Hand-over after the visit to a household-goods retailer.

They want a window cleaning robot for flats whose outside panes can't be reached safely. The owner puts it on the glass by hand and it cleans the pane on its own.

**What they need**
- 50,000 a year. Factory cost about €45, without adapter and handset.
- Upright glass, indoors and outdoors, single to triple glazed, up to 40 mm thick. Panes from 400 x 400 mm.
- At most 325 mm long, 165 mm wide and 95 mm high with the power plug in, not counting the lead. At most 1.2 kg.
- It may leave 10 mm unwiped along a frame, and 40 mm measured diagonally out of a corner.
- Whatever wipes the glass must come off by hand for washing.
- 0 to 40 °C, with damp and cleaning fluid about.

**Power**
- Their 24 V, 3.75 A adapter. Its plug is a 5.5 x 2.5 mm barrel with an M8 x 0.75 locking collar. The robot may draw 82 W.
- If the mains fail, it must stay on the glass for 15 minutes.

**Safety**
- A safety rope of 4 to 5 mm must tie on. The 4 mm rope stretches at 20 kN per unit of strain and may have to catch a fall of its own length. The tie point must hold 650 N.
- One press on the robot stops the cleaning without dropping it. The owner must also be able to release it if the software hangs.
- Household appliance safety to IEC 60335-1.

**Control**
- Their infrared handset must work from either side of the glass.

**Our means**
We have moulding, machining, press and assembly shops. Outside suppliers cover castings, forgings, sheet metal, springs, rubber, textiles, foam, plating, painting, circuit boards, motors, batteries and catalogue parts.

# The design

Heights are from the glass. y runs along the body, x across it.

## Staying on wet glass

1. **Load cases.** I plan for 1.0 kg, or 9.8 N, hanging on upright glass while the robot moves. A fall on the rope gives W + √(W² + 2 x W x 20,000 N) = 636 N, which agrees with the 650 N asked.

2. **Suction, not magnets.** A magnetic pair needs a second body on the far side, and its pull falls steeply through 40 mm of glazing. Suction works from one face.

3. **Two round pads that are both feet and cleaners.** The alternative is two belts with a suction cup between them. At 165 mm width, 25 mm belts leave a 115 mm cup, so suction is ample. But the belts must grip glass that the cloth has wetted, the cloth's drag works against them, and belts and pulleys add cost. With two discs, one pad stands while the other turns and wipes, and the body swings about the standing one. Both turn the same way in a step, so the wiping pad's reaction helps the swing. The pads are 142 mm across on 144 mm centres.

4. **Suction force.** Each pad touches the glass on a ring from 100 to 131 mm in diameter, and I take 118 mm as the effective one. Through dry cloth, 2,600 Pa x 0.0109 m² = 28 N. Damp cloth passes less air, and 4,100 Pa then gives 45 N. The controller raises the vacuum until the wiping motor's current shows 16 N of friction.

## One fan for both feet

5. **A central fan.** A fan for each disc would double motor and driver, and would stand where the disc's gearbox must be. One fan draws through both discs, two ports and a flat duct 8 mm deep.

6. **Impeller.** It is 68 mm across with nine backward-curved blades. At 22,000 rpm the tip runs at 78 m/s. Impeller and shroud are glass-filled nylon, welded by 18 studs; a brass hub takes the press fit. The fan needs 17 mN m x 2,094 rad/s = 36 W at 20,000 rpm, and the brushless motor takes 55 W.

7. **Damp exhaust.** Two volutes blow past the drive motors, and the air leaves by slots under the waist. A baffle shields the two boards on the base, and all three boards should be varnished.

## Turning a pad that sticks

8. **Torque.** The friction acts at about 58 mm: 16 N x 0.058 m = 0.93 N m. I allow 1.2 N m. Lifting the body with its centre 72 mm from the pivot asks 9.8 x 0.072 = 0.71 N m.

9. **Motor and gears.** A brushed size 370 motor gives 8 mN m at 7,000 rpm. A two-start worm on 30 teeth, then 18:42, 14:43 and 14:40, make 307:1. At about 57% efficiency that is 1.4 N m at 23 rpm. A current limit of 0.44 A caps it at 1.75 N m.

10. **Motor on its side.** Standing on the gearbox, whose lid is at 50.2 mm, the motor would end at 84.5 mm, above the 83 mm dome. It would also need more spur stages in place of the worm's 15:1.

11. **Cost decides the drive.** Brushed motors, moulded acetal gears and no encoders serve the €45. The same drive is used twice, the second turned half round. A gyro measures the swing.

12. **Bearings.** The wiping pad's friction pushes sideways with at most 16 N at the glass. With bush centres 20 mm apart and the lower one 29 mm above the glass, the lower bush takes 16 x 48.9 / 19.9 = 39 N from it. When a disc stalls, the output gear's teeth push with 1.75 N m / 20 mm / cos 20° = 93 N, and 56 N of that falls on the same bush. Together, 95 N on 8 x 8 mm is 1.5 MPa, which is little at 23 rpm. Sintered bushes of 8 and 5 mm bore suffice. A small ball bearing takes the worm's thrust both ways and spares the motor's bushes.

## Wiping to the frame, and washing

13. **Pad edge.** The cloth's edge is rounded by 5.5 mm, so it touches out to a radius of 65.5 mm. The pads stand 1.5 mm beyond the shell at the ends.

14. **Removal.** The cloth stretches over a polypropylene ring, which four hooks hold on the disc. Eighty pointed teeth take the disc's eight ribs at any angle. A silicone lip seals each disc to the base.

## Catching a fall

15. **Rope eye.** The hole is 5.5 mm. The plain pull beside it is already about 27 MPa, over half of what ABS bears, before the tip bends. So the eye is die-cast zinc. Its flange bears behind the base's wall, and a tail takes a third screw against a pull across the eye. The two gussets under the eye, 1.5 x 5.3 mm each, would alone take 650 N / 15.9 mm² = 41 MPa, about all that ABS bears. So the flange is 28 mm wide, and beyond each end of it a rib of 1.5 x 10.3 mm, 28° off the pull, ties the wall to the next screw well. Together they take 650 N / (15.9 + 2 x 15.5 x cos 28°) mm² = 15 MPa, and about three times that is there for bending and uneven bearing.

## Power, stop and handset

16. **Budget.** Fan 55 W, drives 2 x 0.44 A x 24 V = 21 W, charging 4 W and logic 1 W make 81 W.

17. **Backup.** Four lithium cells of 0.6 Ah feed the slowed fan at 1.7 A.

18. **Controls.** One button cuts the drive current. Held for 5 s, it resets the controller by its own timer, which stops the fan and cuts off the battery. One infrared receiver looks out of the top and a second looks through the glass.

19. **Leads.** None crosses a turning joint. Keyed plugs join them to the boards, and the shell's leads are long enough to lay it beside the base.

## Making

- **Moulded ABS:** shell, base, duct cover, discs and small covers. At 50,000 a year moulds pay. Walls are about 2 mm, ribs 1.2 mm, with draft.
- **Moulded glass-filled nylon:** gearbox trays and lids, fan housing, impeller and shroud, where heat, speed or gear centres ask for it.
- **Acetal:** gears, moulded; the worm wheel's helical teeth are hobbed.
- **Turned:** brass worm and hub; stainless output shaft with milled squares.
- **Die-cut:** foam gaskets and the underside window.
- **Others:** polycarbonate panels and window, polypropylene pad rings and silicone seals, all moulded; sewn microfibre pads; the die-cast rope eye; circuit boards.
- **Bought:** motors, bearings, bushes, pins, clips, battery, socket, connectors. One size of self-tapping screw does 45 places.

## Assembly and service

1. Build both gearboxes: bushes, pins, shaft, gears, worm bearing, motor, grease, lid.
2. Press the welded impeller on the fan motor in its housing, balance it, and fit the cap.
3. Fit rope eye, underside window and its board to the base, then gasket and duct cover.
4. Mount fan, drives, battery and main board.
5. Fit panels, window, button, socket and lamp board to the shell. Plug in the leads with the shell beside the base, then close it with eight screws from below.
6. Fit the seals to the discs, then the discs and the pads, and last the power plug.

For service, pull off the pads, undo one screw a disc, then the eight shell screws.

## Check against the brief

- **Size:** met. 292.5 of 325 mm over the rope eye, 149 of 165 mm wide, about 86 of 95 mm high with the plug.
- **Mass:** met by estimate. Shell 155, base group 155, fan 115, drives 250, discs 165, battery 62, boards and screws 70 make 972 of 1,200 g.
- **50,000 a year:** the main pieces are moulded, which suits it. That the presses, and the machining of worms, worm wheels and output shafts, 100,000 of each, keep pace isn't shown; their cycle times must be worked out.
- **Upright glass:** grip to be tested, wet above all.
- **Glazing to 40 mm:** met; it uses one face only.
- **400 mm panes:** it fits with 107 mm to spare; its path there is to be tested.
- **Unwiped edge:** met at the panel end with 5.5 of the 10 mm allowed, and along the flanks with 74.5 - 65.5 = 9 mm. Square on at the other end the rope eye stands 6.5 mm beyond the pad and would leave 12 mm; the body must come in at least 15° off square. The controller must therefore always bring that end in on a slant of 25°, by the gyro: the eye then reaches (71 + 6.5) x cos 25° = 70 mm from the disc's axis, less than the pad's 71 mm, so 5.5 mm stay unwiped there too, and 10° are left for drift; whether the tied rope asks for a steeper one is to be tried.
- **Unwiped corner:** met with the body on the diagonal, 1.414 x 71 - 65.5 = 35 of 40 mm.
- **Washing:** the pads are made to pull off by hand. Four hooks at about 25 N each ask up to 100 N straight off, and less if the pad is tilted off; this is to be tried, and the hooks' ramps eased if it is too much.
- **82 W at 24 V:** to be tested. The ratings add up to 81 W, and losses in the charger and converter could use up the last watt. If they do, charging must pause while the pads turn.
- **Their plug:** met; the socket has the same barrel and thread.
- **15 minutes without mains:** running time met with a new battery, 0.6 Ah / 1.7 A = 21 minutes. Cold and aged cells, and the grip at the lower fan speed, are to be tested. The 15 minutes take 0.425 Ah; a pack that can't give it when cold or aged must be made larger.
- **Rope, 650 N:** a 5 mm rope passes the 5.5 mm hole; the strength is to be tested by a drop. By the sum the gussets and ribs at the eye take 15 MPa, a third of what ABS bears. The owner can't see them under the shell, so the drop must also show that 650 N leaves no dent.
- **Stop and release:** both work by circuits that don't need the firmware. That a press in mid-step leaves the robot hanging still is to be tested.
- **Handset:** a receiver faces each way; range to be tested.
- **0 to 40 °C, damp, cleaning fluid, IEC 60335-1:** to be tested.
- **€45:** not costed; every piece and the assembly must be priced before release. The repeated drive, brushed motors, missing encoders and common screw serve it.

**Weak spots still open**
- In a climbing step one pad holds alone, an estimated 1.4 times over, and only 1.15 times at a friction of 0.3. Wet glass must be tried first. The controller must therefore stop both pads whenever full vacuum doesn't bring the 16 N of friction, and try again as the pane dries, so that nobody leans out to fetch the robot. Standing, they hold 2 x 0.3 x 45 / 9.8 = 2.8 times over, and only just at a friction of 0.3 / 2.8 = 0.11. Very wet panes may then have to be left until they have dried. The retailer must be asked about that; if it won't do, the pads need a cloth that grips better or the fan more vacuum.
- The pads run 2 mm under the base. Load may close 1.1 mm of that and tolerances 0.8 mm, which leaves 0.1 mm. Both must be measured, and if a pad can rub, the output shafts and the seals' lips must be made longer.
- There is no brake. The worm's 14° lead doesn't lock by itself, and a shorted motor only slows a turn, so friction in the gears and under both pads must hold. If the robot creeps after a stop, the drives need a brake.

design.py (build123d, millimetres) builds the pieces and their assembly, and ends with product, the parts list, where each made piece names the folder of its shop programs. Its other words: bodies: what moves as one, the first standing still; joins: how the copies of a body hold; joints: a tree, each at 0 in the pose drawn; couples: gears, screws, belts and cables; followers: pushed along until they touch; cables: drawn only; order: each copy with the way it comes from, and how far; show: about six seconds of the product at work; bends: pressed aside as the other moves; yearly: how many are made in a year; spec: the ratings, loads, sizes and flows of such a product; drives: what moves each axis. Part 1 of 3:

FILE: design.py
"""Twin-disc window cleaning robot. The glass is z = 0; y runs along the body, from the plug end to the panel end."""
import functools
import math

from build123d import *


# ---------------------------------------------------------------- all mouldings
WALL, THIN_WALL, RIB, DRAFT = 2, 1.8, 1.2, 1
SCREW_D, SCREW_L = 2.9, 8  # one self-tapping screw serves throughout
PILOT_R, CLEAR_R, BOSS_R = 1.15, 1.7, 3.2  # its pilot, clearance hole and boss
GLUE = 0.15  # gap round a bonded panel

# ---------------------------------------------------------------- axes
DISC_Y = 72  # each disc from the fan's axis

# ---------------------------------------------------------------- shell
LOBE_Y, LOBE_R, WAIST, WAIST_R = 67, 74.5, 70, 400
RIM = [(0, -LOBE_Y, LOBE_R), (WAIST + WAIST_R, 0, -WAIST_R), (0, LOBE_Y, LOBE_R), (-WAIST - WAIST_R, 0, -WAIST_R)]
RIM_Z, BAND_TOP, BAND_EDGE = 29, 36.5, 2.8
TOP_Z, CROWN_ALONG, CROWN_ACROSS = 83, 445, 300  # the crown's height and its two radii
# Lines round the dome, from the band to the shoulder: half-width at waist and lobe, y of lobe and tip, z at waist, lobe and tip
FLANK_LINES = [
    (68.8, 73.3, 67, 140.3, 31.5, 31.5, 31.5),
    (67.3, 72.8, 67, 139.7, 38, 38.6, 38.5),
    (64.2, 72, 68, 138.5, 43.6, 45.5, 44.8),
    (60.2, 70.5, 69, 136.2, 49, 52, 50.3),
    (57, 68, 70, 132.6, 55.6, 58.3, 55.2),
    (54.4, 64.5, 70, 128, 63, 64, 59.4),
    (52.4, 60.4, 69, 123.3, 70.6, 68.6, 62.7),
    (51, 56.4, 68, 119.4, 76.3, 71.6, 65.2),
    (46.8, 51.8, 66, 115.6, 79.2, 73.5, 67.3),
]
CROWN_LINES = [(40.2, 46, 62, 110), (34.7, 39, 56, 100), (29, 31.4, 46, 83), (23.5, 23.8, 34, 61), (18, 17, 21, 38), (13, 11.6, 10, 18)]
CROWN_EYE = 8  # the lines end on this circle, inside the window
SHELL_WALL, LIP_H, LIP_T = 2.2, 2.2, 1.05
STRIP_W, STRIP_L, STRIP_DEEP, STRIP_RUN_OUT = 38, 221, 0.65, 0.6  # the strip fades out beside the plug
PANEL_Y, PANEL_W, PANEL_L, PANEL_R, PANEL_SEAT_Z, PANEL_TILT = 88, 39, 31, 4, 71.9, 11.2
LAMP_OPENING = (24, 16)
FLANK_L, FLANK_H, FLANK_R, FLANK_Z = 30.5, 22, 1.5, 60.5
FLANK_SEAT_X, FLANK_SLOPE = 53.8, 69  # floor of the flank panel's recess
RING_R, WINDOW_R, RING_H, LENS_R = 18.4, 15.6, 3.4, 3.6
WINDOW_SEAT_Z, COLLAR_Z, COLLAR_BORE = 80.2, 72, 13.5
TAB_W, TAB_T, TAB_BARB, TAB_LEAN, TAB_ANGLES = 5, 1.1, 0.6, 3, (30, 150, 270)
TAB_HOOK = COLLAR_Z - WINDOW_SEAT_Z - 0.2  # the barbs, from the ring's foot
BUTTON_Y, BUTTON_R, BEZEL_R, BUTTON_TILT, BUTTON_TOP = -74.5, 6.5, 8.5, 9.4, 78
BEZEL_SEAT_Z, GUIDE_Z = 74, 72.2
SWITCH_TRAVEL, SWITCH_PRELOAD = 1.3, 0.35  # at rest the switch already presses the button out
BUTTON_TRAVEL = round(SWITCH_TRAVEL - SWITCH_PRELOAD, 2)
SOCKET_Y, SOCKET_Z, SOCKET_TILT, SOCKET_R = -107.5, 69.2, 17, 7.5
SOCKET_NECK, SOCKET_FLATS, SOCKET_WALL = 10, 9, 2.6  # M10 x 0.75 panel socket
SOCKET_NOSE, BARREL_D, BARREL_PIN = 8, 5.5, 2.5  # DC barrel 5.5 x 2.5 with an M8 x 0.75 lock
PLUG_R, PLUG_H, LEAD_D, LEAD_L = 5.2, 18.5, 3.8, 43
SHELL_SCREWS = [(sx * x, sy * y) for x, y in ((56, 26), (22, 126)) for sx in (1, -1) for sy in (1, -1)]
SHELL_SEAT_Z = 45
MOAT_R, MOAT_DEEP = 4.8, 0.6  # the skin is thinned round each boss, against sink marks
LEAD_CLIPS, LEAD_CLIP_Z, LEAD_CLIP_GAP = [(-32, -40), (-32, 30)], 70, 1.5  # forks that pinch the supply lead

# ---------------------------------------------------------------- base and duct
BASE_Z, BASE_TOP, BASE_EDGE = 16, RIM_Z - 0.2, 3
FLOOR_Z = BASE_Z + WALL
NOSE_Y = -LOBE_Y - LOBE_R
EYE_R, EYE_ROOT, EYE_TIP, EYE_H = 5.4, 7, 3, 10.2
EYE_HOLE, EYE_FLARE, EYE_Y, EYE_Z = 5.5, 0.5, NOSE_Y - 2.6, 23.6  # for a safety rope of 4 to 5 mm
EYE_FLANGE, EYE_SEAT, EYE_EAR_R, EYE_POCKET_R = 4, 2.4, 4.4, 3.1  # each screw's head lies in a pocket of an ear
EYE_TAIL_T, EYE_FILLET = 2.6, 0.6
EYE_TAIL = (EYE_ROOT / 2 - EYE_TAIL_T / 2, NOSE_Y + 24)  # the tail passes beside the drive's boss to a third screw
EYE_SCREWS = [(x, NOSE_Y + 7.2) for x in (8.5, -8.5)] + [EYE_TAIL]
GUSSET_T, GUSSET_TOP = 1.5, EYE_Z - 0.3  # the base's ribs under the eye
EYE_SPAN, EYE_TIE = 28, (15.5, NOSE_Y + 3.2)  # the flange's width, and where a tall rib beyond each end of it meets the base's wall
PORT_R, DUCT_R, DUCT_END = 21, 25.5, 84  # air ports and the middle line of the duct's wall
DUCT = [(0, -DUCT_END, DUCT_R), (0, DUCT_END, DUCT_R)]
GASKET_W, GASKET_T, GASKET_SQUEEZE, SCREW_ROOM = 4, 2, 0.6, 3.5  # soft foam, 40 kPa at this squeeze
DECK_Z, WELL_Z = 28, 24.5  # top of the duct cover, and its seat on the base
COVER_SCREWS = [(sx * 17.5, sy * 27) for sx in (1, -1) for sy in (1, -1)] + [(0, 100), (0, -100)]
VENT_X, VENT_L, VENT_W, VENT_PITCH = 54, 22, 2.6, 4.6  # exhaust under the waist
VENTS = [(VENT_X, k * VENT_PITCH) for k in range(-3, 4)] + [(-VENT_X, -k * VENT_PITCH) for k in range(1, 5)]
BAFFLE_Y, BAFFLE_TOP = -2, 44  # the wall between the damp exhaust and the boards
PANE, PANE_AT, PANE_LAP, PANE_Z = (11, 15, 1), (-60.3, 7.2), 1.4, FLOOR_Z - 0.4  # the window toward the glass, between the pads
TAP_AT, TAP_TOP, TUBE_BORE, TUBE_D = (-21, 44), 37, 2.5, 4.5  # pressure tap and its tube

# ---------------------------------------------------------------- fan
IMPELLER_R, INLET_R, BLADES, BLADE_T = 34, 12, 9, 1.1
SHROUD_Z, BLADE_H, IMPELLER_T, EYE_DOWN = 34, 6, 1.4, 2.4
BLADE_ARC = ((14.5, 0), (24, -36), (33.2, -60))  # radius and angle along a backward-curved blade
PEG_D, PEG_SHEAR, PEG_LEAD, PEGS_ALONG = 1.8, 0.2, 0.3, (0.27, 0.85)  # two studs on each blade; each is a shear joint, welded ultrasonically
BRASS_D, BRASS_BORE, BRASS_GROOVE, BRASS_FOOT = 6, 3.98, (5.4, 1.5), -1.5  # the impeller's hub; its groove's diameter and width
VOLUTE_R, VOLUTE_OFFSET, FAN_TOP, FAN_SEAT_Z = 39.6, 4.2, 46, 48.6
FAN_SCREWS = [(30, 30.5), (-42.5, 24), (-30, -30.5), (42.5, -24)]
FAN_SHAFT, FAN_BOSS, FAN_PCD, FAN_BELL, FAN_MOTOR_H, FAN_DRIVER = 4, 10, 19, 32, 15, 40
GUARD_R, GUARD_T, GUARD_TOP, GUARD_SLOT, FAN_LEAD_ANGLE = 21, 1.7, 64.8, 4, 110  # the ring that keeps the leads off the rotor
CAP_T, CAP_SCREW_R, CAP_ANGLE = 1.5, 25.2, FAN_LEAD_ANGLE + 45  # the cap that closes it
COOLING_R, COOLING_AT = 1.8, 18.2  # holes by which the impeller's back draws air through the motor
CHEEK_H, CHEEK_PLAY = 4.5, 0.05  # cheeks that centre the housing on its bosses
CLIP_AT, CLIP_GAP, CLIP_H = (-30, 0), 9, 13  # the fork that gathers the leads

# ---------------------------------------------------------------- disc drive, about the disc's axis: 15 x 42/18 x 43/14 x 40/14 = 307:1
WORM_M, WORM_D, WORM_STARTS, WORM_TEETH = 0.6, 5, 2, 30
FIRST, SECOND, LAST = (0.6, 18, 42, 0), (0.8, 14, 43, 0.3), (1, 14, 40, 0.3)  # module, pinion, wheel, profile shift
TRAIN_ANGLES = (108, 18, -33)  # from each axis to the next, beginning at the output
BACKLASH = 0.08  # taken off each tooth, in modules
LEAD_ANGLE = math.asin(WORM_STARTS * WORM_M / WORM_D)
WORM_LEAD = WORM_STARTS * math.pi * WORM_M / math.cos(LEAD_ANGLE)
WORM_WHEEL_R = WORM_M * WORM_TEETH / 2 / math.cos(LEAD_ANGLE)
WORM_Z, WORM_REACH = 44, 15.5  # the motor's axis, and from its face to the mesh
WORM_FROM, WORM_THREAD, WORM_TO, WORM_NECK, WORM_ROOT_W = 8.5, (10.5, 20.5), 24.6, 3.4, 0.5
BEARING_D, BEARING_W, BEARING_PLAY = 6, 3, 0.04  # ball bearing 692 on the shaft's end: it takes the worm's thrust both ways
PEDESTAL, DRIVER_HOLE = (9.8, 6), 6  # its seat, with a way through for the lower motor screw
SMALL_CLIP = (1.5, 4, 0.4)  # DIN 6799 size 1.5: groove, outside, thickness
MOTOR_D, MOTOR_L, MOTOR_SHAFT, MOTOR_SHAFT_L, MOTOR_BOSS, MOTOR_HOLES, MOTOR_TABS = 24.4, 30.8, 2, 29, 6.4, 17, 3.5  # size 370
MOTOR_WALL, MOTOR_SCREW_L = 2.8, 6  # the motor's seat and its screws
MOTOR_KNURL = 2.04  # over the knurl; both kinds of motor shaft are knurled and drawn smooth
TRAY_Z, CEILING_Z = 29, 48.4
TRAY_TOP, LID_TOP = TRAY_Z + WALL, CEILING_Z + THIN_WALL
LOW_Z, SPLIT_Z, HIGH_Z = 33, 41, 46.5  # the two levels of the gears
FACE, OUTPUT_FACE, WEB = 5, 7, 1.8
PIN_D, PIN_L, PIN_Z = 3, 20, 29.6
LOWER_BUSH, UPPER_BUSH = (8, 12, 8, 16), (5, 9, 5, 13)  # flanged sintered bushes: bore, outside, length, flange
BUSH_FLANGE, SPIGOT_R = 2, 8
LID_SCREWS = [(-22, -12), (30.5, 39.5), (-11, 47.6)]
MOUNTS = [(-14, -25.5), (17, -23), (3, 55)]  # two on the duct cover, one on the base
SHAFT_D, SHAFT_FLATS, JOURNAL_D = 7.97, 6, 4.97  # a square drives disc and gear
SHAFT_Z, DISC_FLAT_Z, CLIP_Z, GEAR_FLAT_Z, SHAFT_TOP = 8, 23, 33.4, 35, 51
SHOULDER_Z = CEILING_Z - BUSH_FLANGE
CLIP_GROOVE, CLIP_D, CLIP_T = 6, 12, 0.7  # DIN 6799 size 6

# ---------------------------------------------------------------- disc, ring and pad
PAD_R, PAD_H, PAD_T, PAD_EDGE = 71, 14, 3, 5.5
HEM_LEAN, ELASTIC_W, ELASTIC_T = 45, 4, 0.8
DISC_R, DISC_TOP, HUB_R, HUB_TOP, DISC_RIBS = 60, 13, 6.5, 22, 8
DISC_VENT_R, DISC_VENT_AT = 4.4, 15.8
SEAL_R, SEAL_W, SEAL_GROOVE, SEAL_FOOT, SEAL_PRESS, SEAL_STRETCH = 24.5, 3.5, 4.2, 1.4, 0.9, 0.022  # the foot fills 83% of its groove
RING_BORE, RING_T, RING_PLAY, HOOK_W, HOOK_BARB = 50, 1.6, 0.25, 8, 1.1
TEETH, TOOTH_R, TOOTH_GAP, TOOTH_H, TOOTH_RAMP = 10 * DISC_RIBS, (55, 57.2), 1.8, 3.2, 60  # pointed teeth take the disc's ribs at any angle
STUDS, STUD_AT, STUD_H = 24, 63, 0.7  # they bite into the cloth and drive it
DISC_BEVEL, HOOK_T = 1.3, (1.35, 1.1)  # the depth of the bevel on which the hooks bear; their thickness at root and tip
RING_FLOOR, HOOK_Z, HOOK_TOP = PAD_T + RING_T, DISC_TOP - DISC_BEVEL - 0.2, PAD_H  # the barbs' ramps begin at HOOK_Z
HOOK_RAMP = 55  # from the pull; each hook lets go at about 25 N
BARB_Z = HOOK_Z + HOOK_BARB / math.tan(math.radians(HOOK_RAMP))

# ---------------------------------------------------------------- battery and boards
PACK, PACK_AT, PACK_PAD = (30, 46, 25), (47.3, -67), (24, 38, 2)
STRAP_SPAN, STRAP_W, STRAP_RIB = 60, 12, 5.5
PACK_Z = FLOOR_Z + PACK_PAD[2] - GASKET_SQUEEZE
STRAP_Z = PACK_Z + PACK[2] + PACK_PAD[2] - GASKET_SQUEEZE
STRAP_SCREWS = [(PACK_AT[0], PACK_AT[1] + s * STRAP_SPAN / 2) for s in (1, -1)]
BOARD_T, MAIN_Z, LAMP_Z, UNDER_Z = 1.6, 32, 67, 24.5
MAIN_OUTLINE = [(-30, 34), (-30, 124), (-39, 124), (-54, 111), (-64, 95), (-69, 77), (-69, 57), (-67, 34)]
MAIN_SCREWS = [(-62.4, 38.5), (-34.2, 56), (-34.2, 119), (-61, 88)]
LAMP_OUTLINE, LAMP_SCREWS = [(-8, BUTTON_Y - 6), (8, BUTTON_Y - 6), (8, 91), (-8, 91)], [(0, -59.5), (0, 26), (0, 66)]
UNDER_OUTLINE, UNDER_SCREWS = [(-47.6, BAFFLE_Y + 1.1), (-47.6, 20.6), (-66.4, 20.6), (-66.4, BAFFLE_Y + 1.1)], [(-51.8, 16.4)]
SWITCH_H, SENSOR_AT, SENSOR_H = 5 - SWITCH_PRELOAD, (-37, 47), 9.5
VH, XH, PH = (3.96, 3.9, 8.5, 10.9, 16.5), (2.5, 4.9, 5.75, 7, 9.8), (2, 3.9, 4.5, 6, 8)  # JST: pitch, length beyond the pins, width, height, height mated
PIN_ROW, VH_HOLE = 0.55, 1.7  # a header's pins from its middle, and the holes for those of the supply
SERIES = {VH: "VH", XH: "XH", PH: "PH"}
# Series, ways, place and angle of each header
HEADERS = {"supply": (VH, 2, (-35.3, 64.5), 90), "fan": (XH, 4, (-34.5, 76), 90), "battery": (XH, 3, (-34.5, 88.7), 90), "lamps": (PH, 7, (-34, 104), 90),
           "motor A": (PH, 2, (-34.4, 37.8), 0), "motor B": (PH, 2, (-41.6, 37.8), 0), "underside": (PH, 5, (-51.8, 37.8), 0),
           "lamp in": (PH, 7, (-3.5, 42), 90), "underside in": (PH, 5, (-51, 6.2), 90)}

UP = (Align.CENTER, Align.CENTER, Align.MIN)
DOWN = (Align.CENTER, Align.CENTER, Align.MAX)


# ================================================================ sketching tools
def polar(r, angle, centre=(0, 0)):
    return centre[0] + r * math.cos(math.radians(angle)), centre[1] + r * math.sin(math.radians(angle))


def lean(height, draft=DRAFT):
    return abs(height) * math.tan(math.radians(draft))


def outline(corners, grow=0.0, z=0.0):
    """Lines and arcs anticlockwise round the circles (x, y, r); a negative r is a hollow corner."""
    circles = [(Vector(x, y, z), r + grow) for x, y, r in corners]
    normals, edges = [], []
    for (a, ra), (b, rb) in zip(circles, circles[1:] + circles[:1]):
        turn = math.atan2((b - a).Y, (b - a).X) - math.acos((ra - rb) / (b - a).length)
        normals.append(Vector(math.cos(turn), math.sin(turn)))
    for k, (centre, r) in enumerate(circles):
        before, after, (ahead, r_ahead) = normals[k - 1], normals[k], circles[(k + 1) % len(circles)]
        edges.append(Edge.make_tangent_arc(centre + before * r, Vector(-before.Y, before.X), centre + after * r))
        edges.append(Edge.make_line(centre + after * r, ahead + after * r_ahead))
    return Wire(edges)


def oblong(w, l, r, at=(0, 0)):
    return [(at[0] + sx * (w / 2 - r), at[1] + sy * (l / 2 - r), r) for sx, sy in ((1, -1), (1, 1), (-1, 1), (-1, -1))]


def prism(corners, root, tip, grow=0.0, draft=DRAFT):
    """An outline extruded from z = root to z = tip, with draft."""
    return Solid.make_loft([outline(corners, grow, root), outline(corners, grow - lean(tip - root, draft), tip)], ruled=True)


def fence(corners, root, tip, inner, outer):
    """A drafted rib along an outline."""
    return prism(corners, root, tip, outer, 0.6) - prism(corners, root, tip, inner, -0.6)


def turned(*profile):
    """A closed profile of (r, z) points, revolved about z."""
    return Solid.revolve(Face(Wire.make_polygon([(r, 0, z) for r, z in profile])), 360, Axis.Z)


def post(r, tip, root, draft=0.8):
    """A boss or core pin of radius r at its tip."""
    return turned((0, tip), (r, tip), (r + lean(tip - root, draft), root), (0, root))


def pilot(mouth, floor):
    """A drafted hole for a self-tapping screw."""
    return post(PILOT_R + 0.04 - lean(mouth - floor, 0.7), floor, mouth, 0.7)


def blade(x0, x1, width, tip, root, draft=0.7):
    """A straight drafted rib along x, of that width at its tip."""
    rings = [Wire.make_polygon([(x0 - g, -width / 2 - g, z), (x1 + g, -width / 2 - g, z), (x1 + g, width / 2 + g, z), (x0 - g, width / 2 + g, z)])
             for z, g in ((tip, 0), (root, lean(tip - root, draft)))]
    return Solid.make_loft(rings, ruled=True)


def both_ends(points):
    """Places about a disc's axis, as they lie in the robot."""
    return [(s * u, s * (DISC_Y + v)) for s in (1, -1) for u, v in points]


# ================================================================ the skin
def crown(x, y):
    return TOP_Z - y * y / (2 * CROWN_ALONG) - x * x / (2 * CROWN_ACROSS)


def quarter(waist, lobe, lobe_y, tip):
    neck = [(waist + (lobe - waist) * share, lobe_y * k / 3) for k, share in enumerate((0, 0.17, 0.62))]
    return neck + [(lobe * c, lobe_y + (tip - lobe_y) * s) for c, s in (polar(1, 22.5 * k) for k in range(5))]


@functools.cache
def skin(inset=0.0):
    """The dome, lofted through its lines; with an inset, the room inside it."""
    lines = []
    for waist, lobe, lobe_y, tip, z_waist, z_lobe, z_tip in FLANK_LINES:
        a, b = (z_lobe - z_waist) / lobe_y ** 2, (z_tip - z_waist) / tip ** 2
        lines.append([(x, y, z_waist + y * y * (a + (b - a) * (y * y - lobe_y ** 2) / (tip ** 2 - lobe_y ** 2))) for x, y in quarter(waist, lobe, lobe_y, tip)])
    lines += [[(x, y, crown(x, y)) for x, y in quarter(*row)] for row in CROWN_LINES]
    lines.append([(*polar(CROWN_EYE, 90 * k / 7), crown(CROWN_EYE, 0)) for k in range(8)])
    halves = [line[::-1] + [(x, -y, z) for x, y, z in line[1:-1]] for line in lines]
    rings = [[Vector(p) for p in half + [(-x, -y, z) for x, y, z in half]][::-1] for half in halves]
    wires = []
    for i, ring in enumerate(rings):
        points = []
        for k, p in enumerate(ring):
            along = ring[(k + 1) % len(ring)] - ring[k - 1]
            if i in (0, len(rings) - 1):
                out = Vector(0, 0, 1) if i else along.cross(Vector(0, 0, 1))
            else:
                out = along.cross((rings[i + 1][k] - p).normalized() + (p - rings[i - 1][k]).normalized())
            points.append(p - out.normalized() * inset)
        wires.append(Wire([Edge.make_spline(points[-1:] + points[:-1], periodic=True, parameters=list(range(len(points) + 1)))]))
    return Solid.make_loft(wires)


def strip_floor():
    return Pos(0, -STRIP_RUN_OUT, -STRIP_DEEP) * skin()


PANEL_SEAT = Location((0, PANEL_Y, PANEL_SEAT_Z), (-PANEL_TILT, 0, 0))
FLANK_SEAT = Location((FLANK_SEAT_X, 0, FLANK_Z), (0, FLANK_SLOPE, 0))
SOCKET_SEAT = Location((0, SOCKET_Y, SOCKET_Z), (SOCKET_TILT, 0, 0))


def over(seat, depth=0.0):
    """All that lies outside a seat's plane, or outside a plane so much deeper."""
    return seat * Solid.make_box(120, 120, 60, Plane((-60, -60, -depth)))


def panel_room(grow=0.0):
    return prism(oblong(PANEL_W, PANEL_L, PANEL_R, (0, PANEL_Y)), 82, 62, grow, 0) & over(PANEL_SEAT)


def flank_room(grow=0.0, reach=72, draft=0.0):
    return Pos(0, 0, FLANK_Z) * Rot(0, 90, 0) * prism(oblong(FLANK_H, FLANK_L, FLANK_R), 44, reach, grow, draft) & over(FLANK_SEAT)


def make_shell():
    with BuildPart() as inside:  # what stands inside the dome
        first, last = BUTTON_Y + BEZEL_R + 2.5, PANEL_Y - PANEL_L / 2 - 1  # the wall keeps its thickness under the strip
        add(prism(oblong(STRIP_W + 2, last - first, 3, (0, (first + last) / 2)), 90, 50, 0, 0) - Pos(0, 0, -STRIP_DEEP) * skin(SHELL_WALL))
        with Locations(*LEAD_CLIPS), GridLocations(LEAD_CLIP_GAP + RIB, 0, 2, 1):
            add(blade(-RIB / 2 + 0.07, RIB / 2 - 0.07, 5, LEAD_CLIP_Z, TOP_Z - 3))
        add(post(RING_R + WALL, WINDOW_SEAT_Z - THIN_WALL, TOP_Z))
        add(post(WINDOW_R - 0.45, COLLAR_Z, WINDOW_SEAT_Z))
        with Locations((0, BUTTON_Y)):
            add(post(BEZEL_R + 1.6, GUIDE_Z, TOP_Z))
        add(prism(oblong(PANEL_W, PANEL_L, PANEL_R, (0, PANEL_Y)), 82, 62, WALL + 0.2) & over(PANEL_SEAT, 1.6))
        add(SOCKET_SEAT * post(SOCKET_R + 1.5, -SOCKET_WALL, 1, 45))
        backing = [outline(oblong(FLANK_H + 3.5, FLANK_L + 3, 2), 0, -1.6), outline(oblong(FLANK_H + 40, FLANK_L + 9, 2, (-10.5, 0)), 0, 8)]
        for turn in (0, 180):
            add(Rot(0, 0, turn) * FLANK_SEAT * Solid.make_loft(backing, ruled=True))
    with BuildPart() as bosses:
        for places, z, boss, lower in ((SHELL_SCREWS, SHELL_SEAT_Z, BOSS_R - 0.3, 0), (LAMP_SCREWS, LAMP_Z + BOARD_T, BOSS_R - 0.3, STRIP_DEEP)):
            for at in places:
                add((Pos(at) * post(boss, z, TOP_Z, 0.55) - Pos(at) * pilot(z, z + 30)) & Pos(0, 0, -lower) * skin(SHELL_WALL / 2))
    with BuildPart() as band:
        knee = BAND_TOP - BAND_EDGE
        add(prism(RIM, RIM_Z, knee))
        add(Solid.make_loft([outline(RIM, r - BAND_EDGE - lean(knee - RIM_Z), knee + z) for r, z in (polar(BAND_EDGE, a) for a in (0, 20, 40, 60, 80))]))
    with BuildPart() as shell:
        add(band.part)
        add(skin())
        add(prism(oblong(STRIP_W, STRIP_L, 3, (0, PANEL_Y - STRIP_L / 2)), 90, 50, 0, 0) - strip_floor(), mode=Mode.SUBTRACT)
        add(skin(SHELL_WALL).cut(*inside.part.solids()), mode=Mode.SUBTRACT)
        for places, lower in ((SHELL_SCREWS, 0), (LAMP_SCREWS, STRIP_DEEP)):
            add(Compound([Pos(at) * post(MOAT_R, TOP_Z, RIM_Z + 5) for at in places]) & Pos(0, 0, -lower) * skin(SHELL_WALL - MOAT_DEEP), mode=Mode.SUBTRACT)
        add(bosses.part)
        add(prism(RIM, RIM_Z, BAND_TOP - 2.6, -SHELL_WALL), mode=Mode.SUBTRACT)
        add(prism(RIM, RIM_Z, RIM_Z + LIP_H, -LIP_T), mode=Mode.SUBTRACT)  # rebate for the base's lip
        add(panel_room(GLUE), mode=Mode.SUBTRACT)
        add(prism(oblong(*LAMP_OPENING, 2, (0, PANEL_Y)), 80, 62, 0, 0), mode=Mode.SUBTRACT)
        for turn in (0, 180):
            add(Rot(0, 0, turn) * flank_room(GLUE), mode=Mode.SUBTRACT)
        add(post(RING_R + GLUE, WINDOW_SEAT_Z, TOP_Z + 2), mode=Mode.SUBTRACT)
        add(post(COLLAR_BORE, COLLAR_Z - 1, TOP_Z), mode=Mode.SUBTRACT)
        for angle in TAB_ANGLES:  # slots for the ring's tabs
            add(Rot(0, 0, angle) * tab_sector(WINDOW_R - 0.25, WINDOW_R + TAB_T + 0.9, WINDOW_SEAT_Z - 3, TOP_Z, TAB_W + 0.6), mode=Mode.SUBTRACT)
        with Locations((0, BUTTON_Y)):
            add(post(BEZEL_R + 0.1, BEZEL_SEAT_Z, TOP_Z), mode=Mode.SUBTRACT)
            add(post(BUTTON_R + 0.25, GUIDE_Z - 1, TOP_Z, 0), mode=Mode.SUBTRACT)
        with Locations((0, BUTTON_Y - BUTTON_R, GUIDE_Z - 1)):
            Box(2.5, 2.4, 4, align=UP, mode=Mode.SUBTRACT)  # keyway for the button
        add(SOCKET_SEAT * post(SOCKET_R + 0.1, 0, 3, SOCKET_TILT + 2), mode=Mode.SUBTRACT)
        with BuildSketch(Plane.XY.offset(SOCKET_Z - 8)):  # the socket's hole has two flats
            with Locations((0, SOCKET_Y + SOCKET_WALL / 2 * math.sin(math.radians(SOCKET_TILT)))):
                Circle(SOCKET_NECK / 2 + 0.35)
                Rectangle(SOCKET_FLATS + 0.2, 2 * SOCKET_NECK, mode=Mode.INTERSECT)
        extrude(amount=14, mode=Mode.SUBTRACT)
    return shell.part


def make_end_panel():
    with BuildPart() as panel:
        add(panel_room())
        add(Pos(0, 0, -0.2) * skin(), mode=Mode.INTERSECT)
    return panel.part


def make_flank_panel():
    with BuildPart() as panel:
        add(flank_room(0.08, draft=0.7))
        add(skin(), mode=Mode.INTERSECT)
    return panel.part


def make_window():
    top = RING_H - 0.7
    with BuildPart() as window:
        with BuildSketch(Plane.XZ):
            with BuildLine():
                Polyline((0, top), (0, 0), (WINDOW_R - 0.05, 0), (WINDOW_R - 0.1, top - 0.3), (WINDOW_R - 0.4, top),
                         (WINDOW_R - 0.9, top), (WINDOW_R - 1.2, top - 0.3), (WINDOW_R - 1.5, top),  # a fine ring inside the rim
                         (LENS_R, top), (LENS_R - 0.2, top - 0.6), (LENS_R - 1, top - 0.6))
                TangentArc((0, top), (LENS_R - 1, top - 0.6), tangent=(1, 0))  # the lens over the infrared receiver
            make_face()
        revolve(axis=Axis.Z)
    return window.part


def tab_sector(r0, r1, z0, z1, width):
    return turned((r0, z0), (r1, z0), (r1, z1), (r0, z1)) & blade(r0 - 2, r1 + 2, width, z0, z1, 0)


def tab_flanks(hook):
    tip, root = TAB_W / 2 - 0.5, TAB_W / 2 - 0.5 + lean(hook - 3, TAB_LEAN)
    return Solid.extrude(Face(Wire.make_polygon([(WINDOW_R - 3, y, z) for y, z in ((-tip, hook - 2.5), (tip, hook - 2.5), (root, 0.5), (-root, 0.5))])), (6, 0, 0))


def make_window_ring():
    inner, hook = WINDOW_R + 0.1, TAB_HOOK
    with BuildPart() as ring:
        add(turned((inner, 0), (RING_R, 0), (RING_R - 0.05, RING_H), (inner + 0.05, RING_H)))
        fillet(ring.edges().group_by(Axis.Z)[-1], 1.1)
        neck = inner - lean(hook, TAB_LEAN)
        tab = turned((inner, 0), (neck, hook), (neck - TAB_BARB, hook), (neck - TAB_BARB, hook - 0.5), (neck + 0.1, hook - 2), (neck + TAB_T, hook - 2), (inner + TAB_T, 0))
        with PolarLocations(0, 3, TAB_ANGLES[0]):  # snap tabs
            add(tab & tab_flanks(hook))
    return ring.part


def make_bezel():
    with BuildPart() as bezel:
        add(turned((BUTTON_R + 0.3, 0), (BEZEL_R, 0), (BEZEL_R - 0.08, 7), (BUTTON_R + 0.38, 7)))
        split(bisect_by=Plane(Location((0, 0, BUTTON_TOP - 1.2 - BEZEL_SEAT_Z), (BUTTON_TILT, 0, 0))), keep=Keep.BOTTOM)
        fillet(bezel.faces().sort_by(Axis.Z)[-1].edges(), 0.5)
    return bezel.part


def make_button():
    face, flange = Location((0, 0, BUTTON_TOP - GUIDE_Z), (BUTTON_TILT, 0, 0)), 1.1
    with BuildPart() as button:
        add(post(BUTTON_R - 0.1, 9, 0))
        split(bisect_by=Plane(face), keep=Keep.BOTTOM)
        fillet(button.faces().sort_by(Axis.Z)[-1].edges(), 1.1)
        Cylinder(BUTTON_R + 1.5, flange, align=DOWN)
        with Locations((0, -BUTTON_R, 0)):
            Box(2, 1.8, 1.7, align=UP)  # key
        add(post(BUTTON_R - 1.6, 9, -flange) - over(face, 1.6), mode=Mode.SUBTRACT)
        add(post(1.3, LAMP_Z + BOARD_T + SWITCH_H - GUIDE_Z, 6) - over(face, 1))  # stem on the switch
    return button.part


# ================================================================ base and duct
def eye_notch():
    """The gap in the base's wall for the rope eye."""
    foot = EYE_Z - EYE_H / 2 - 0.15
    return Rot(0, 0, 90) * blade(NOSE_Y + 0.3, NOSE_Y + 4, EYE_ROOT, foot, BASE_TOP + LIP_H + 1, 2.5)


def gusset(a, b, width=GUSSET_T, top=GUSSET_TOP):
    """A rib on the base's floor from one point to another."""
    return Pos(a) * Rot(0, 0, math.degrees(math.atan2(b[1] - a[1], b[0] - a[0]))) * blade(0, math.dist(a, b), width, top, FLOOR_Z)


def make_rope_eye():
    side, inner, end = EYE_ROOT / 2 - 0.8, EYE_ROOT / 2 - EYE_TAIL_T, EYE_TAIL[1] - BOSS_R - 1.5
    plan = [(0, EYE_Y - EYE_R + 0.6, EYE_TIP / 2), (side, NOSE_Y + 0.3, 0.8), (side, NOSE_Y + 3.6, 0.8), (-side, NOSE_Y + 3.6, 0.8), (-side, NOSE_Y + 0.3, 0.8)]
    keel = [*plan[:2], (side, end, 0.8), (inner + 0.8, end, 0.8), (inner - 1, NOSE_Y + 5.4, -1), *plan[3:]]  # under the tail
    lug = prism(plan, EYE_Z, EYE_Z + EYE_H / 2) + prism(keel, EYE_Z, EYE_Z - EYE_H / 2)
    y = EYE_SCREWS[0][1]
    flange = oblong(EYE_SPAN, 8, 0.8, (0, y - 0.8))  # it also bears on the inside of the wall
    tail = oblong(EYE_TAIL_T, EYE_TAIL[1] - y, 0.8, (EYE_TAIL[0], (EYE_TAIL[1] + y) / 2))  # it takes the rope's pull across the eye
    foot = oblong(2 * EYE_EAR_R, 2 * EYE_EAR_R + 1, 2.4, (EYE_TAIL[0], EYE_TAIL[1] - 0.5))
    across = Location((0, EYE_Y, EYE_Z), (0, 90, 0))
    with BuildPart() as eye:
        with Locations((0, NOSE_Y, EYE_Z)):
            Box(40, 70, EYE_FLANGE, align=UP)
        add(lug)
        fillet([edge for face in eye.faces().sort_by(SortBy.AREA)[-2:] for edge in face.inner_wires()[0].edges()], EYE_FILLET)
        with BuildPart(mode=Mode.INTERSECT):  # the outline of flange, ears and foot, drafted both ways
            for tip in (BASE_TOP, FLOOR_Z):
                ears = [Pos(at) * post(EYE_EAR_R, tip, EYE_Z) for at in EYE_SCREWS[:2]]
                add((prism(flange, EYE_Z, tip) + prism(foot, EYE_Z, tip) + ears) & prism(RIM, EYE_Z, tip, -2.65))
        add(lug)
        add(prism(tail, EYE_Z, EYE_Z + EYE_FLANGE))
        add(across * (Cylinder(EYE_R, 30, mode=Mode.PRIVATE) + Pos(0, 20) * Box(20, 40, 30, mode=Mode.PRIVATE)), mode=Mode.INTERSECT)
        throat = [(EYE_HOLE / 2, 0.8), (EYE_HOLE / 2 + EYE_FLARE, 3.6), (EYE_HOLE / 2 + EYE_FLARE, EYE_ROOT), (0, EYE_ROOT)]  # flared, so as not to cut the rope
        add(across * turned(*throat, *[(r, -z) for r, z in throat[::-1]]), mode=Mode.SUBTRACT)
        pocket = post(EYE_POCKET_R, EYE_Z + EYE_SEAT, BASE_TOP, 3)
        with Locations(*EYE_SCREWS):
            add(post(CLEAR_R - 0.1, EYE_Z, BASE_TOP), mode=Mode.SUBTRACT)
            add(pocket.fillet(0.3, pocket.edges().group_by(Axis.Z)[0]), mode=Mode.SUBTRACT)
    return eye.part


def make_underside_window():
    with BuildPart() as pane:
        with BuildSketch():
            RectangleRounded(*PANE[:2], 2)
        extrude(amount=PANE[2])
    return pane.part


def make_base():
    with BuildPart() as base:
        add(prism(RIM, BASE_TOP, BASE_Z, -0.2))
        fillet(base.edges().group_by(Axis.Z)[0], BASE_EDGE)
        add(prism(RIM, BASE_TOP, BASE_TOP + LIP_H, -LIP_T - 0.2))  # lip
        with BuildPart(mode=Mode.SUBTRACT) as room:
            add(prism(RIM, BASE_TOP + LIP_H, FLOOR_Z, -2.3))
            fillet(room.edges().group_by(Axis.Z)[0], 1)
        add(eye_notch(), mode=Mode.SUBTRACT)
        for x, y in EYE_SCREWS[:2]:  # gussets that take the rope's pull into wall, floor and the nearest wells
            well = min(SHELL_SCREWS, key=lambda at: math.dist(at, (x, y)))
            wall = polar(LOBE_R - 1.9, math.degrees(math.atan2(well[1] + LOBE_Y, well[0])), (0, -LOBE_Y))
            add(gusset((x, NOSE_Y + 1.9), (x, EYE_TAIL[1] + GUSSET_T / 2)))
            add(gusset((x, EYE_TAIL[1]), EYE_TAIL))
            add(gusset((x, y), well))
            add(gusset(well, wall, RIB, BASE_TOP - 0.5))
            add(gusset(well, (math.copysign(EYE_TIE[0], x), EYE_TIE[1]), top=BASE_TOP - 0.5))
        inner, outer, step = -DUCT_R - 3, -WAIST + 1.6, -VOLUTE_OFFSET - VOLUTE_R - 3
        with BuildPart():  # baffle: low under the duct cover, high beside the fan
            with BuildSketch(Plane.XZ):
                Polygon((inner, FLOOR_Z), (inner - 0.2, DECK_Z - WALL - 0.3), (step, DECK_Z - WALL - 0.3), (step - 0.3, BAFFLE_TOP), (outer + 8, BAFFLE_TOP),
                        (outer + 1.8, BASE_TOP + LIP_H + 1), (outer + 1.7, BASE_TOP - 0.5), (outer, BASE_TOP - 0.5), (outer, FLOOR_Z), align=None)
            extrude(amount=5, both=True)
            add(Pos(0, BAFFLE_Y) * blade(-WAIST, 0, 1.1, BAFFLE_TOP, FLOOR_Z, 0.6), mode=Mode.INTERSECT)
        add(Pos(HEADERS["underside in"][2][0], 0) * Rot(0, 0, 90) * blade(BAFFLE_Y, BAFFLE_Y + 2.3, RIB, UNDER_Z, FLOOR_Z))  # ledge for the underside board
        for side in (1, -1):  # the groove of the duct's gasket
            near = side * (GASKET_W / 2 + 0.2)
            add(fence(DUCT, FLOOR_Z, FLOOR_Z + 2.4, *sorted((near, near + side * RIB))))
        add(fence(oblong(*PACK[:2], 3, PACK_AT), FLOOR_Z, FLOOR_Z + 9, 0.6, 0.6 + 1.4))  # battery cradle
        for s in (1, -1):  # floor ribs
            for angle in (42, 90, 138) if s > 0 else (42, 138):
                along, across = polar(DUCT_END - LOBE_Y, 90 - angle)
                reach = math.sqrt((LOBE_R - 1.7) ** 2 - across ** 2) - along
                add(Pos(0, s * DUCT_END) * Rot(0, 0, s * angle) * blade(DUCT_R + 3, reach, RIB, FLOOR_Z + 4, FLOOR_Z))
        for places, top in ((COVER_SCREWS, WELL_Z), (MAIN_SCREWS, MAIN_Z), (UNDER_SCREWS, UNDER_Z), (EYE_SCREWS, EYE_Z), (both_ends(MOUNTS[2:]), TRAY_Z)):  # bosses
            with Locations(*places):
                add(post(BOSS_R - 0.2, top, FLOOR_Z))
                add(pilot(top, FLOOR_Z - 0.6), mode=Mode.SUBTRACT)
        with Locations(*STRAP_SCREWS):  # tall bosses, cored from both ends
            add(post(BOSS_R - 0.2, STRAP_Z, FLOOR_Z))
            add(pilot(STRAP_Z, STRAP_Z - SCREW_L), mode=Mode.SUBTRACT)
            add(post(1.5, STRAP_Z - SCREW_L - 1.5, BASE_Z), mode=Mode.SUBTRACT)
        with Locations(*SHELL_SCREWS):  # wells for the shell's screws
            add(post(4.7, SHELL_SEAT_Z, FLOOR_Z))
            add(post(3.3, SHELL_SEAT_Z - THIN_WALL, BASE_Z), mode=Mode.SUBTRACT)
            add(post(CLEAR_R, SHELL_SEAT_Z, BASE_Z, 0), mode=Mode.SUBTRACT)
        with BuildSketch(Plane.XY.offset(BASE_Z)):  # air ports and exhaust slots
            with Locations((0, DISC_Y), (0, -DISC_Y)):
                Circle(PORT_R)
            with Locations(*VENTS):
                SlotOverall(VENT_L, VENT_W)
            with Locations(PANE_AT):
                RectangleRounded(PANE[0] - 2 * PANE_LAP, PANE[1] - 2 * PANE_LAP, 1.5)
        extrude(amount=WALL, mode=Mode.SUBTRACT)
        add(prism(oblong(*PANE[:2], 2, PANE_AT), FLOOR_Z, PANE_Z, GLUE), mode=Mode.SUBTRACT)  # seat of the underside window
    return base.part


def make_duct_gasket():
    with BuildPart() as gasket:
        with BuildSketch():
            SlotCenterToCenter(2 * DUCT_END, 2 * DUCT_R + GASKET_W, rotation=90)
            SlotCenterToCenter(2 * DUCT_END, 2 * DUCT_R - GASKET_W, rotation=90, mode=Mode.SUBTRACT)
        extrude(amount=GASKET_T)
    return gasket.part


def fan_plan(grow, ear):
    """The outline of both volutes, with an ear at each screw."""
    with BuildSketch() as plan:
        SlotCenterToCenter(2 * VOLUTE_OFFSET, 2 * (VOLUTE_R + grow))
        with Locations(*FAN_SCREWS):
            Circle(ear)
        fillet([v for v in plan.vertices() if any(abs(math.dist((v.X, v.Y), p) - ear) < 0.01 for p in FAN_SCREWS)
                and math.hypot(abs(v.X) - VOLUTE_OFFSET, v.Y) < VOLUTE_R + grow + 0.01], 2)
    return plan.sketch


def make_duct_cover():
    under = DECK_Z - WALL
    with BuildPart() as cover:
        with BuildSketch(Plane.XY.offset(under)):
            SlotCenterToCenter(2 * DUCT_END, 2 * DUCT_R + GASKET_W, rotation=90)
            add(fan_plan(2.2, 5))
        extrude(amount=WALL)
        add(fence(DUCT, under, FLOOR_Z + GASKET_T - GASKET_SQUEEZE, -THIN_WALL / 2, THIN_WALL / 2))
        add(turned((0, DECK_Z), (INLET_R + 1.28, DECK_Z), (INLET_R + 1.2, SHROUD_Z - 0.9), (INLET_R + 0.75, SHROUD_Z - 0.4), (0, SHROUD_Z - 0.4)))  # inlet nozzle, with a bell mouth
        add(turned((0, under), (INLET_R + 1.4, under), (INLET_R + 0.5, under + 0.6), (INLET_R + 0.08, DECK_Z), (INLET_R, SHROUD_Z), (0, SHROUD_Z)), mode=Mode.SUBTRACT)
        with Locations(*COVER_SCREWS):
            add(post(4.6, WELL_Z, under))
            add(post(3.1, WELL_Z + THIN_WALL, DECK_Z), mode=Mode.SUBTRACT)
            add(post(CLEAR_R, WELL_Z, DECK_Z, 0), mode=Mode.SUBTRACT)
        with Locations(*FAN_SCREWS):
            r, top = BOSS_R - 0.3, FAN_TOP - THIN_WALL
            add(turned((0, DECK_Z), (r + lean(top - DECK_Z, 0.8), DECK_Z), (r, top - 0.4), (r - 0.4, top), (0, top)))
            add(pilot(FAN_TOP - THIN_WALL, FAN_TOP - THIN_WALL - SCREW_L), mode=Mode.SUBTRACT)
            add(post(1.5, FAN_TOP - THIN_WALL - SCREW_L - 1.5, under), mode=Mode.SUBTRACT)
        with Locations(*both_ends(MOUNTS[:2])):  # blind, so that the duct stays tight
            add(post(BOSS_R - 0.2, TRAY_Z - SCREW_L, TRAY_Z))
            add(pilot(TRAY_Z, TRAY_Z - SCREW_L + 1.2), mode=Mode.SUBTRACT)
        with Locations(*both_ends([(0, 0)])):
            add(post(SPIGOT_R + 0.25, under, DECK_Z, 0), mode=Mode.SUBTRACT)
        with Locations(TAP_AT):
            add(turned((0, DECK_Z), (2.2, DECK_Z), (2.15, DECK_Z + 2), (1.6, DECK_Z + 2), (1.5, TAP_TOP - 0.5), (1.3, TAP_TOP), (0, TAP_TOP)))
            add(post(0.6, TAP_TOP, under), mode=Mode.SUBTRACT)
    return cover.part


def make_shaft_gasket():
    with BuildPart() as gasket:
        with BuildSketch():
            Circle(SPIGOT_R + 4)
            Circle(SPIGOT_R + 0.2, mode=Mode.SUBTRACT)
        extrude(amount=1.5)
    return gasket.part


# ================================================================ fan
def make_fan_liner():
    with BuildPart() as liner:
        with BuildSketch():
            SlotCenterToCenter(2 * VOLUTE_OFFSET, 2 * (VOLUTE_R + 1.6))
            Circle(INLET_R + 2, mode=Mode.SUBTRACT)
            with Locations(*FAN_SCREWS):
                Circle(BOSS_R + 0.3, mode=Mode.SUBTRACT)
            with Locations(*COVER_SCREWS[:4]):
                Circle(SCREW_ROOM, mode=Mode.SUBTRACT)
        extrude(amount=GASKET_T)
    return liner.part


def make_fan_housing():
    under, foot = FAN_TOP - THIN_WALL, DECK_Z + GASKET_T - GASKET_SQUEEZE
    with BuildPart() as housing:
        with BuildSketch(Plane.XY.offset(under)):
            add(fan_plan(THIN_WALL + 0.3, 4.8))
        extrude(amount=THIN_WALL)
        wall = turned((VOLUTE_R, under), (VOLUTE_R + 1.6, under), (VOLUTE_R + 1.45, foot), (VOLUTE_R + 0.15, foot)) & Pos(0, -30) * blade(-60, 60, 60, foot, under)
        for turn in (0, 180):  # two volutes; each blows at one drive motor
            add(Rot(0, 0, turn) * Pos(VOLUTE_OFFSET, 0) * wall)
        add(post(FAN_PCD / 2 + 5.6, FAN_SEAT_Z, FAN_TOP, 10))
        add(post(FAN_PCD / 2 + 3.6, FAN_SEAT_Z - WALL, under, 10), mode=Mode.SUBTRACT)
        add(post(FAN_BOSS / 2 + 0.05, under, FAN_SEAT_Z, 0), mode=Mode.SUBTRACT)
        with PolarLocations(FAN_PCD / 2, 3):
            add(post(1.45, under, FAN_SEAT_Z, 0), mode=Mode.SUBTRACT)
        with Locations(*FAN_SCREWS):
            add(post(CLEAR_R, under, FAN_TOP, 0), mode=Mode.SUBTRACT)
        near, low = BOSS_R - 0.3 + CHEEK_PLAY, under - CHEEK_H
        side = Face(Wire.make_polygon([(-3, y, z) for y, z in ((near, under), (near + 0.06, low + 1), (near + 0.7, low), (near + 1.3, low), (near + 1.4, under))]))
        cheek = Solid.extrude(side, (6, 0, 0)) & blade(-1.4, 1.4, 12, low, under)
        for x, y in FAN_SCREWS:  # each pair of cheeks points at the axis, so that the eye stays on the nozzle however the two mouldings shrink
            with Locations(Location((x, y, 0), (0, 0, math.degrees(math.atan2(y, x))))), PolarLocations(0, 2):
                add(cheek)
        with PolarLocations(COOLING_AT, 6, 30):  # under the driver's transistors
            add(post(COOLING_R, under, FAN_TOP), mode=Mode.SUBTRACT)
        add(groove(GUARD_R, GUARD_R + GUARD_T, FAN_TOP, GUARD_TOP))
        with PolarLocations(CAP_SCREW_R, 2, CAP_ANGLE):
            add(post(BOSS_R - 0.3, GUARD_TOP, FAN_TOP))
            add(pilot(GUARD_TOP, GUARD_TOP - SCREW_L), mode=Mode.SUBTRACT)
            add(post(1.5, GUARD_TOP - SCREW_L - 1.5, under), mode=Mode.SUBTRACT)
        with PolarLocations(0, 4, FAN_LEAD_ANGLE):  # slots for the motor's lead and its cooling air
            add(blade(GUARD_R - 1, GUARD_R + 2, GUARD_SLOT, FAN_SEAT_Z + 1, GUARD_TOP), mode=Mode.SUBTRACT)
        with Locations(*[(CLIP_AT[0] + s * (CLIP_GAP + RIB) / 2, CLIP_AT[1]) for s in (1, -1)]):
            add(blade(-RIB / 2, RIB / 2, 6, FAN_TOP + CLIP_H, FAN_TOP))
    return housing.part


def make_fan_cap():
    with BuildPart() as cap:
        with BuildSketch():
            Circle(GUARD_R + GUARD_T)
            SlotCenterToCenter(2 * CAP_SCREW_R, 2 * BOSS_R)
            with PolarLocations(CAP_SCREW_R, 2):
                Circle(CLEAR_R, mode=Mode.SUBTRACT)
            for r, holes in ((6, 6), (11, 12), (16, 18)):  # for the motor's air; too small for a loop of wire
                with PolarLocations(r, holes):
                    Circle(1.2, mode=Mode.SUBTRACT)
        extrude(amount=CAP_T)
        add(turned((GUARD_R - 1.1, 0), (GUARD_R + 0.1, 0), (GUARD_R + 0.05, -1), (GUARD_R - 0.4, -1.5), (GUARD_R - 1.05, -1.5)))  # spigot
    return cap.part


def blade_line():
    return Edge.make_three_point_arc(*[polar(r, a) for r, a in BLADE_ARC])


def pegs():
    return [Rot(0, 0, 360 * k / BLADES) * Pos(blade_line() @ t) for k in range(BLADES) for t in PEGS_ALONG]


def fan_blade(grow=0.0):
    """The plan of one blade."""
    middle = blade_line()
    centre, half = middle.arc_center, BLADE_T / 2 + grow
    ends = [(*tuple(middle @ t)[:2], half) for t in (0, 1)]
    sides = [[centre + ((middle @ t) - centre) * (1 + s * half / middle.radius) for t in (0, 0.5, 1)] for s in (1, -1)]
    caps = [Edge.make_three_point_arc(sides[0][2 * t], Vector(*ends[t][:2]) + (middle % t) * half * (2 * t - 1), sides[1][2 * t]) for t in (0, 1)]
    return Wire([Edge.make_three_point_arc(*sides[0]), caps[1], Edge.make_three_point_arc(*sides[1]), caps[0]])


def brass_outside():
    (d, w), r, top = BRASS_GROOVE, BRASS_D / 2, BLADE_H + IMPELLER_T
    low = (BRASS_FOOT + top - w) / 2
    return turned((0, BRASS_FOOT), (r, BRASS_FOOT), (r, low), (d / 2, low), (d / 2, low + w), (r, low + w), (r, top), (0, top))


def make_impeller_hub():
    r, top = BRASS_BORE / 2, BLADE_H + IMPELLER_T
    with BuildPart() as hub:  # knurled outside and drawn smooth
        add(brass_outside())
        add(turned((0, BRASS_FOOT), (r, BRASS_FOOT), (r, top - 0.3), (r + 0.3, top), (0, top)), mode=Mode.SUBTRACT)
    return hub.part


def make_impeller():
    r = BRASS_D / 2
    with BuildPart() as impeller:  # z = 0 is the shroud's face, at the blades' edges
        with Locations((0, 0, BLADE_H)):
            Cylinder(IMPELLER_R, IMPELLER_T, align=UP)
        add(turned((0, BRASS_FOOT), (r + 1.2, BRASS_FOOT), (r + 1.8, BRASS_FOOT + 0.7), (r + 2, BLADE_H - 1), (r + 3, BLADE_H), (0, BLADE_H)))
        with PolarLocations(0, BLADES):
            add(Solid.make_loft([fan_blade(-0.04), Pos(0, 0, BLADE_H) * fan_blade(0.04)], ruled=True))
        with Locations(*pegs()):
            add(post(PEG_D / 2, 0.1 - IMPELLER_T, BLADE_H, 0.6))
        add(brass_outside(), mode=Mode.SUBTRACT)
    return impeller.part


def make_shroud():
    eye = INLET_R + 1.9
    with BuildPart() as shroud:
        add(turned((eye, -IMPELLER_T - EYE_DOWN), (eye + 1.2, -IMPELLER_T - EYE_DOWN), (eye + 1.3, -IMPELLER_T), (IMPELLER_R, -IMPELLER_T), (IMPELLER_R, 0), (eye + 0.05, 0)))
        r, mouth = PEG_D / 2 - PEG_SHEAR, PEG_D / 2 + 0.04  # each hole's mouth takes its stud before the weld; the melt then leaves no play
        with Locations(*pegs()):
            add(turned((0, -IMPELLER_T), (r, -IMPELLER_T), (r, -PEG_LEAD - PEG_SHEAR), (mouth, -PEG_LEAD), (mouth + 0.02, 0), (0, 0)), mode=Mode.SUBTRACT)
    return shroud.part

def make_fan_stator():
    with BuildPart() as stator:
        add(turned((2.05, -1.8), (FAN_BOSS / 2, -1.8), (FAN_BOSS / 2, 0), (13, 0), (13, 3.6), (5.5, 3.6), (5.5, 6.6), (13, 6.6), (13, 12.6), (2.05, 12.6)))
        with PolarLocations(FAN_PCD / 2, 3):
            Cylinder(1.25, 3.6, align=UP, mode=Mode.SUBTRACT)
        with Locations((0, 0, 6.6)), PolarLocations(10.5, 9):
            Box(6, 1.6, 6, align=UP, mode=Mode.SUBTRACT)  # slots between the wound teeth
    return stator.part


def make_fan_driver():
    with BuildPart() as driver:
        add(turned((5.5, 3.6), (FAN_DRIVER / 2, 3.6), (FAN_DRIVER / 2, 4.8), (5.5, 4.8)))
        with Locations((0, 0, 3.6)), PolarLocations(16.6, 6, 30):
            Box(4, 5, 1.5, align=DOWN)  # the bridge's transistors
    return driver.part


def make_fan_rotor():
    r, end = FAN_BELL / 2, SHROUD_Z + IMPELLER_T - 1.2 - FAN_SEAT_Z
    with BuildPart() as rotor:
        add(turned((0, end), (FAN_SHAFT / 2 - 0.3, end), (FAN_SHAFT / 2, end + 0.3), (FAN_SHAFT / 2, 13.6), (13.5, 13.6), (13.5, 6), (r, 6),
                   (r, FAN_MOTOR_H - 1), (r - 1, FAN_MOTOR_H), (0, FAN_MOTOR_H)))
        with Locations((0, 0, 13.6)), PolarLocations(9, 6):
            Cylinder(2.5, 2, align=UP, mode=Mode.SUBTRACT)
    return rotor.part


# ================================================================ disc drive
def centres(stage):
    return stage[0] * (stage[1] + stage[2]) / 2


THIRD_AT = polar(centres(LAST), TRAIN_ANGLES[0])
SECOND_AT = polar(centres(SECOND), TRAIN_ANGLES[1], THIRD_AT)
FIRST_AT = polar(centres(FIRST), TRAIN_ANGLES[2], SECOND_AT)
MOTOR_U, MOTOR_V = FIRST_AT[0] + WORM_WHEEL_R + WORM_D / 2, FIRST_AT[1] - WORM_REACH
PINS = [(THIRD_AT, LOW_Z), (SECOND_AT, SPLIT_Z - FACE - 0.5), (FIRST_AT, SPLIT_Z - FACE - 1)]  # each pin, and the underside of its gear
BEARING_AT = (MOTOR_U, MOTOR_V + WORM_TO + BEARING_W / 2)
GEARBOX = [(0, 0, 22), (MOTOR_U - 13.7, MOTOR_V + 2.5, -2.4), (MOTOR_U + 3.5, MOTOR_V + 7.4, 2.5), (MOTOR_U + 2.5, BEARING_AT[1] + 1, 6), (*LID_SCREWS[1], 4.8),
           (*LID_SCREWS[2], 4.8), (*THIRD_AT, 19), (*LID_SCREWS[0], 4.8)]  # the inside of its wall
MOTOR_SEAT = Location((MOTOR_U, MOTOR_V, WORM_Z), (-90, 0, 0))


def gear_face(module, teeth, shift=0.0, helix=0.0):
    """Involute teeth of 20 degrees, the first on +x; square to the axis if they are helical."""
    pitch, pressure = module * teeth / 2 / math.cos(helix), math.atan(math.tan(math.radians(20)) / math.cos(helix))
    base, tip, root = pitch * math.cos(pressure), pitch + module * (1 + shift), pitch - module * (1.25 - shift)
    half = (math.pi / 2 + 2 * shift * math.tan(math.radians(20)) - BACKLASH) / teeth + math.tan(pressure) - pressure

    def flank(r):
        roll = math.acos(min(base / r, 1))
        return math.degrees(half - math.tan(roll) + roll)

    radii = [root + 0.25 * module + (tip - root - 0.25 * module) * t for t in (0, 0.15, 0.4, 0.7, 1)]
    edges = []
    for a in (360 * k / teeth for k in range(teeth)):
        rise, fall = ([polar(r, a + side * flank(r)) for r in radii] for side in (-1, 1))
        edges += [Edge.make_spline(rise), Edge.make_line(rise[-1], fall[-1]), Edge.make_spline(fall[::-1]),
                  Edge.make_three_point_arc(fall[0], polar(root, a + 180 / teeth), polar(radii[0], a + 360 / teeth - flank(radii[0])))]
    return Face(Wire(edges))


def groove(r0, r1, mouth, floor):
    """A drafted ring pocket that evens out a gear's walls."""
    d = lean(mouth - floor)
    return turned((r0, mouth), (r1, mouth), (r1 - d, floor), (r0 + d, floor))


def pin_bore(z0, z1):
    r = PIN_D / 2 + 0.07
    return turned((0, z0), (r + 0.3, z0), (r, z0 + 0.3), (r, z1 - 0.3), (r + 0.3, z1), (0, z1))


def make_first_gear(cut=True):
    """The worm wheel over the first pinion; with cut=False, its moulded blank."""
    low, wheel = PINS[2][1], WORM_Z - FACE / 2
    twist = math.degrees(FACE * math.tan(LEAD_ANGLE) / WORM_WHEEL_R)
    with BuildPart() as gear:
        if cut:
            section = Pos(0, 0, wheel) * Rot(0, 0, -twist / 2) * gear_face(WORM_M, WORM_TEETH, 0, LEAD_ANGLE)
            add(Solid.extrude_linear_with_rotation(section, (0, 0, wheel), (0, 0, FACE), twist))
        else:
            add(post(WORM_WHEEL_R + WORM_M, HIGH_Z, wheel))
        extrude(Pos(0, 0, low) * gear_face(FIRST[0], FIRST[1], FIRST[3]), wheel - low, dir=(0, 0, 1))
        add(groove(3, WORM_WHEEL_R - 2.2, HIGH_Z, wheel + WEB), mode=Mode.SUBTRACT)
        add(pin_bore(low, HIGH_Z), mode=Mode.SUBTRACT)
    return gear.part


def make_second_gear():
    low = PINS[1][1]
    with BuildPart() as gear:
        extrude(Pos(0, 0, low) * gear_face(FIRST[0], FIRST[2], -FIRST[3]), FACE, dir=(0, 0, 1))
        extrude(Pos(0, 0, low + FACE) * gear_face(SECOND[0], SECOND[1], SECOND[3]), HIGH_Z - low - FACE, dir=(0, 0, 1))
        add(groove(3, FIRST[0] * FIRST[2] / 2 - 2.3, low, low + FACE - WEB), mode=Mode.SUBTRACT)
        add(pin_bore(low, HIGH_Z), mode=Mode.SUBTRACT)
    return gear.part


def make_third_gear():
    with BuildPart() as gear:
        extrude(Pos(0, 0, LOW_Z) * gear_face(LAST[0], LAST[1], LAST[3]), SPLIT_Z - LOW_Z, dir=(0, 0, 1))
        extrude(Pos(0, 0, SPLIT_Z) * gear_face(SECOND[0], SECOND[2], -SECOND[3]), FACE, dir=(0, 0, 1))
        add(groove(3, SECOND[0] * SECOND[2] / 2 - 3.4, HIGH_Z, SPLIT_Z + WEB), mode=Mode.SUBTRACT)
        add(post(2.9, HIGH_Z, SPLIT_Z + WEB))
        add(groove(2.8, 4.3, LOW_Z, SPLIT_Z - 1), mode=Mode.SUBTRACT)
        add(pin_bore(LOW_Z, HIGH_Z), mode=Mode.SUBTRACT)
    return gear.part


def square_seat(z0, z1, play):
    """A seat for the output shaft, with a lead-in at z0."""
    r, mouth = SHAFT_D / 2 + play, math.copysign(0.4, z1 - z0)
    flats = [(SHAFT_FLATS / 2 + play + 0.4, z0), (SHAFT_FLATS / 2 + play, z0 + mouth), (SHAFT_FLATS / 2 + play, z1)]
    slab = Solid.extrude(Face(Wire.make_polygon([(x, -6, z) for x, z in flats] + [(-x, -6, z) for x, z in flats[::-1]])), (0, 12, 0))
    return turned((0, z0), (r + 0.4, z0), (r, z0 + mouth), (r, z1), (0, z1)) & slab & Rot(0, 0, 90) * slab
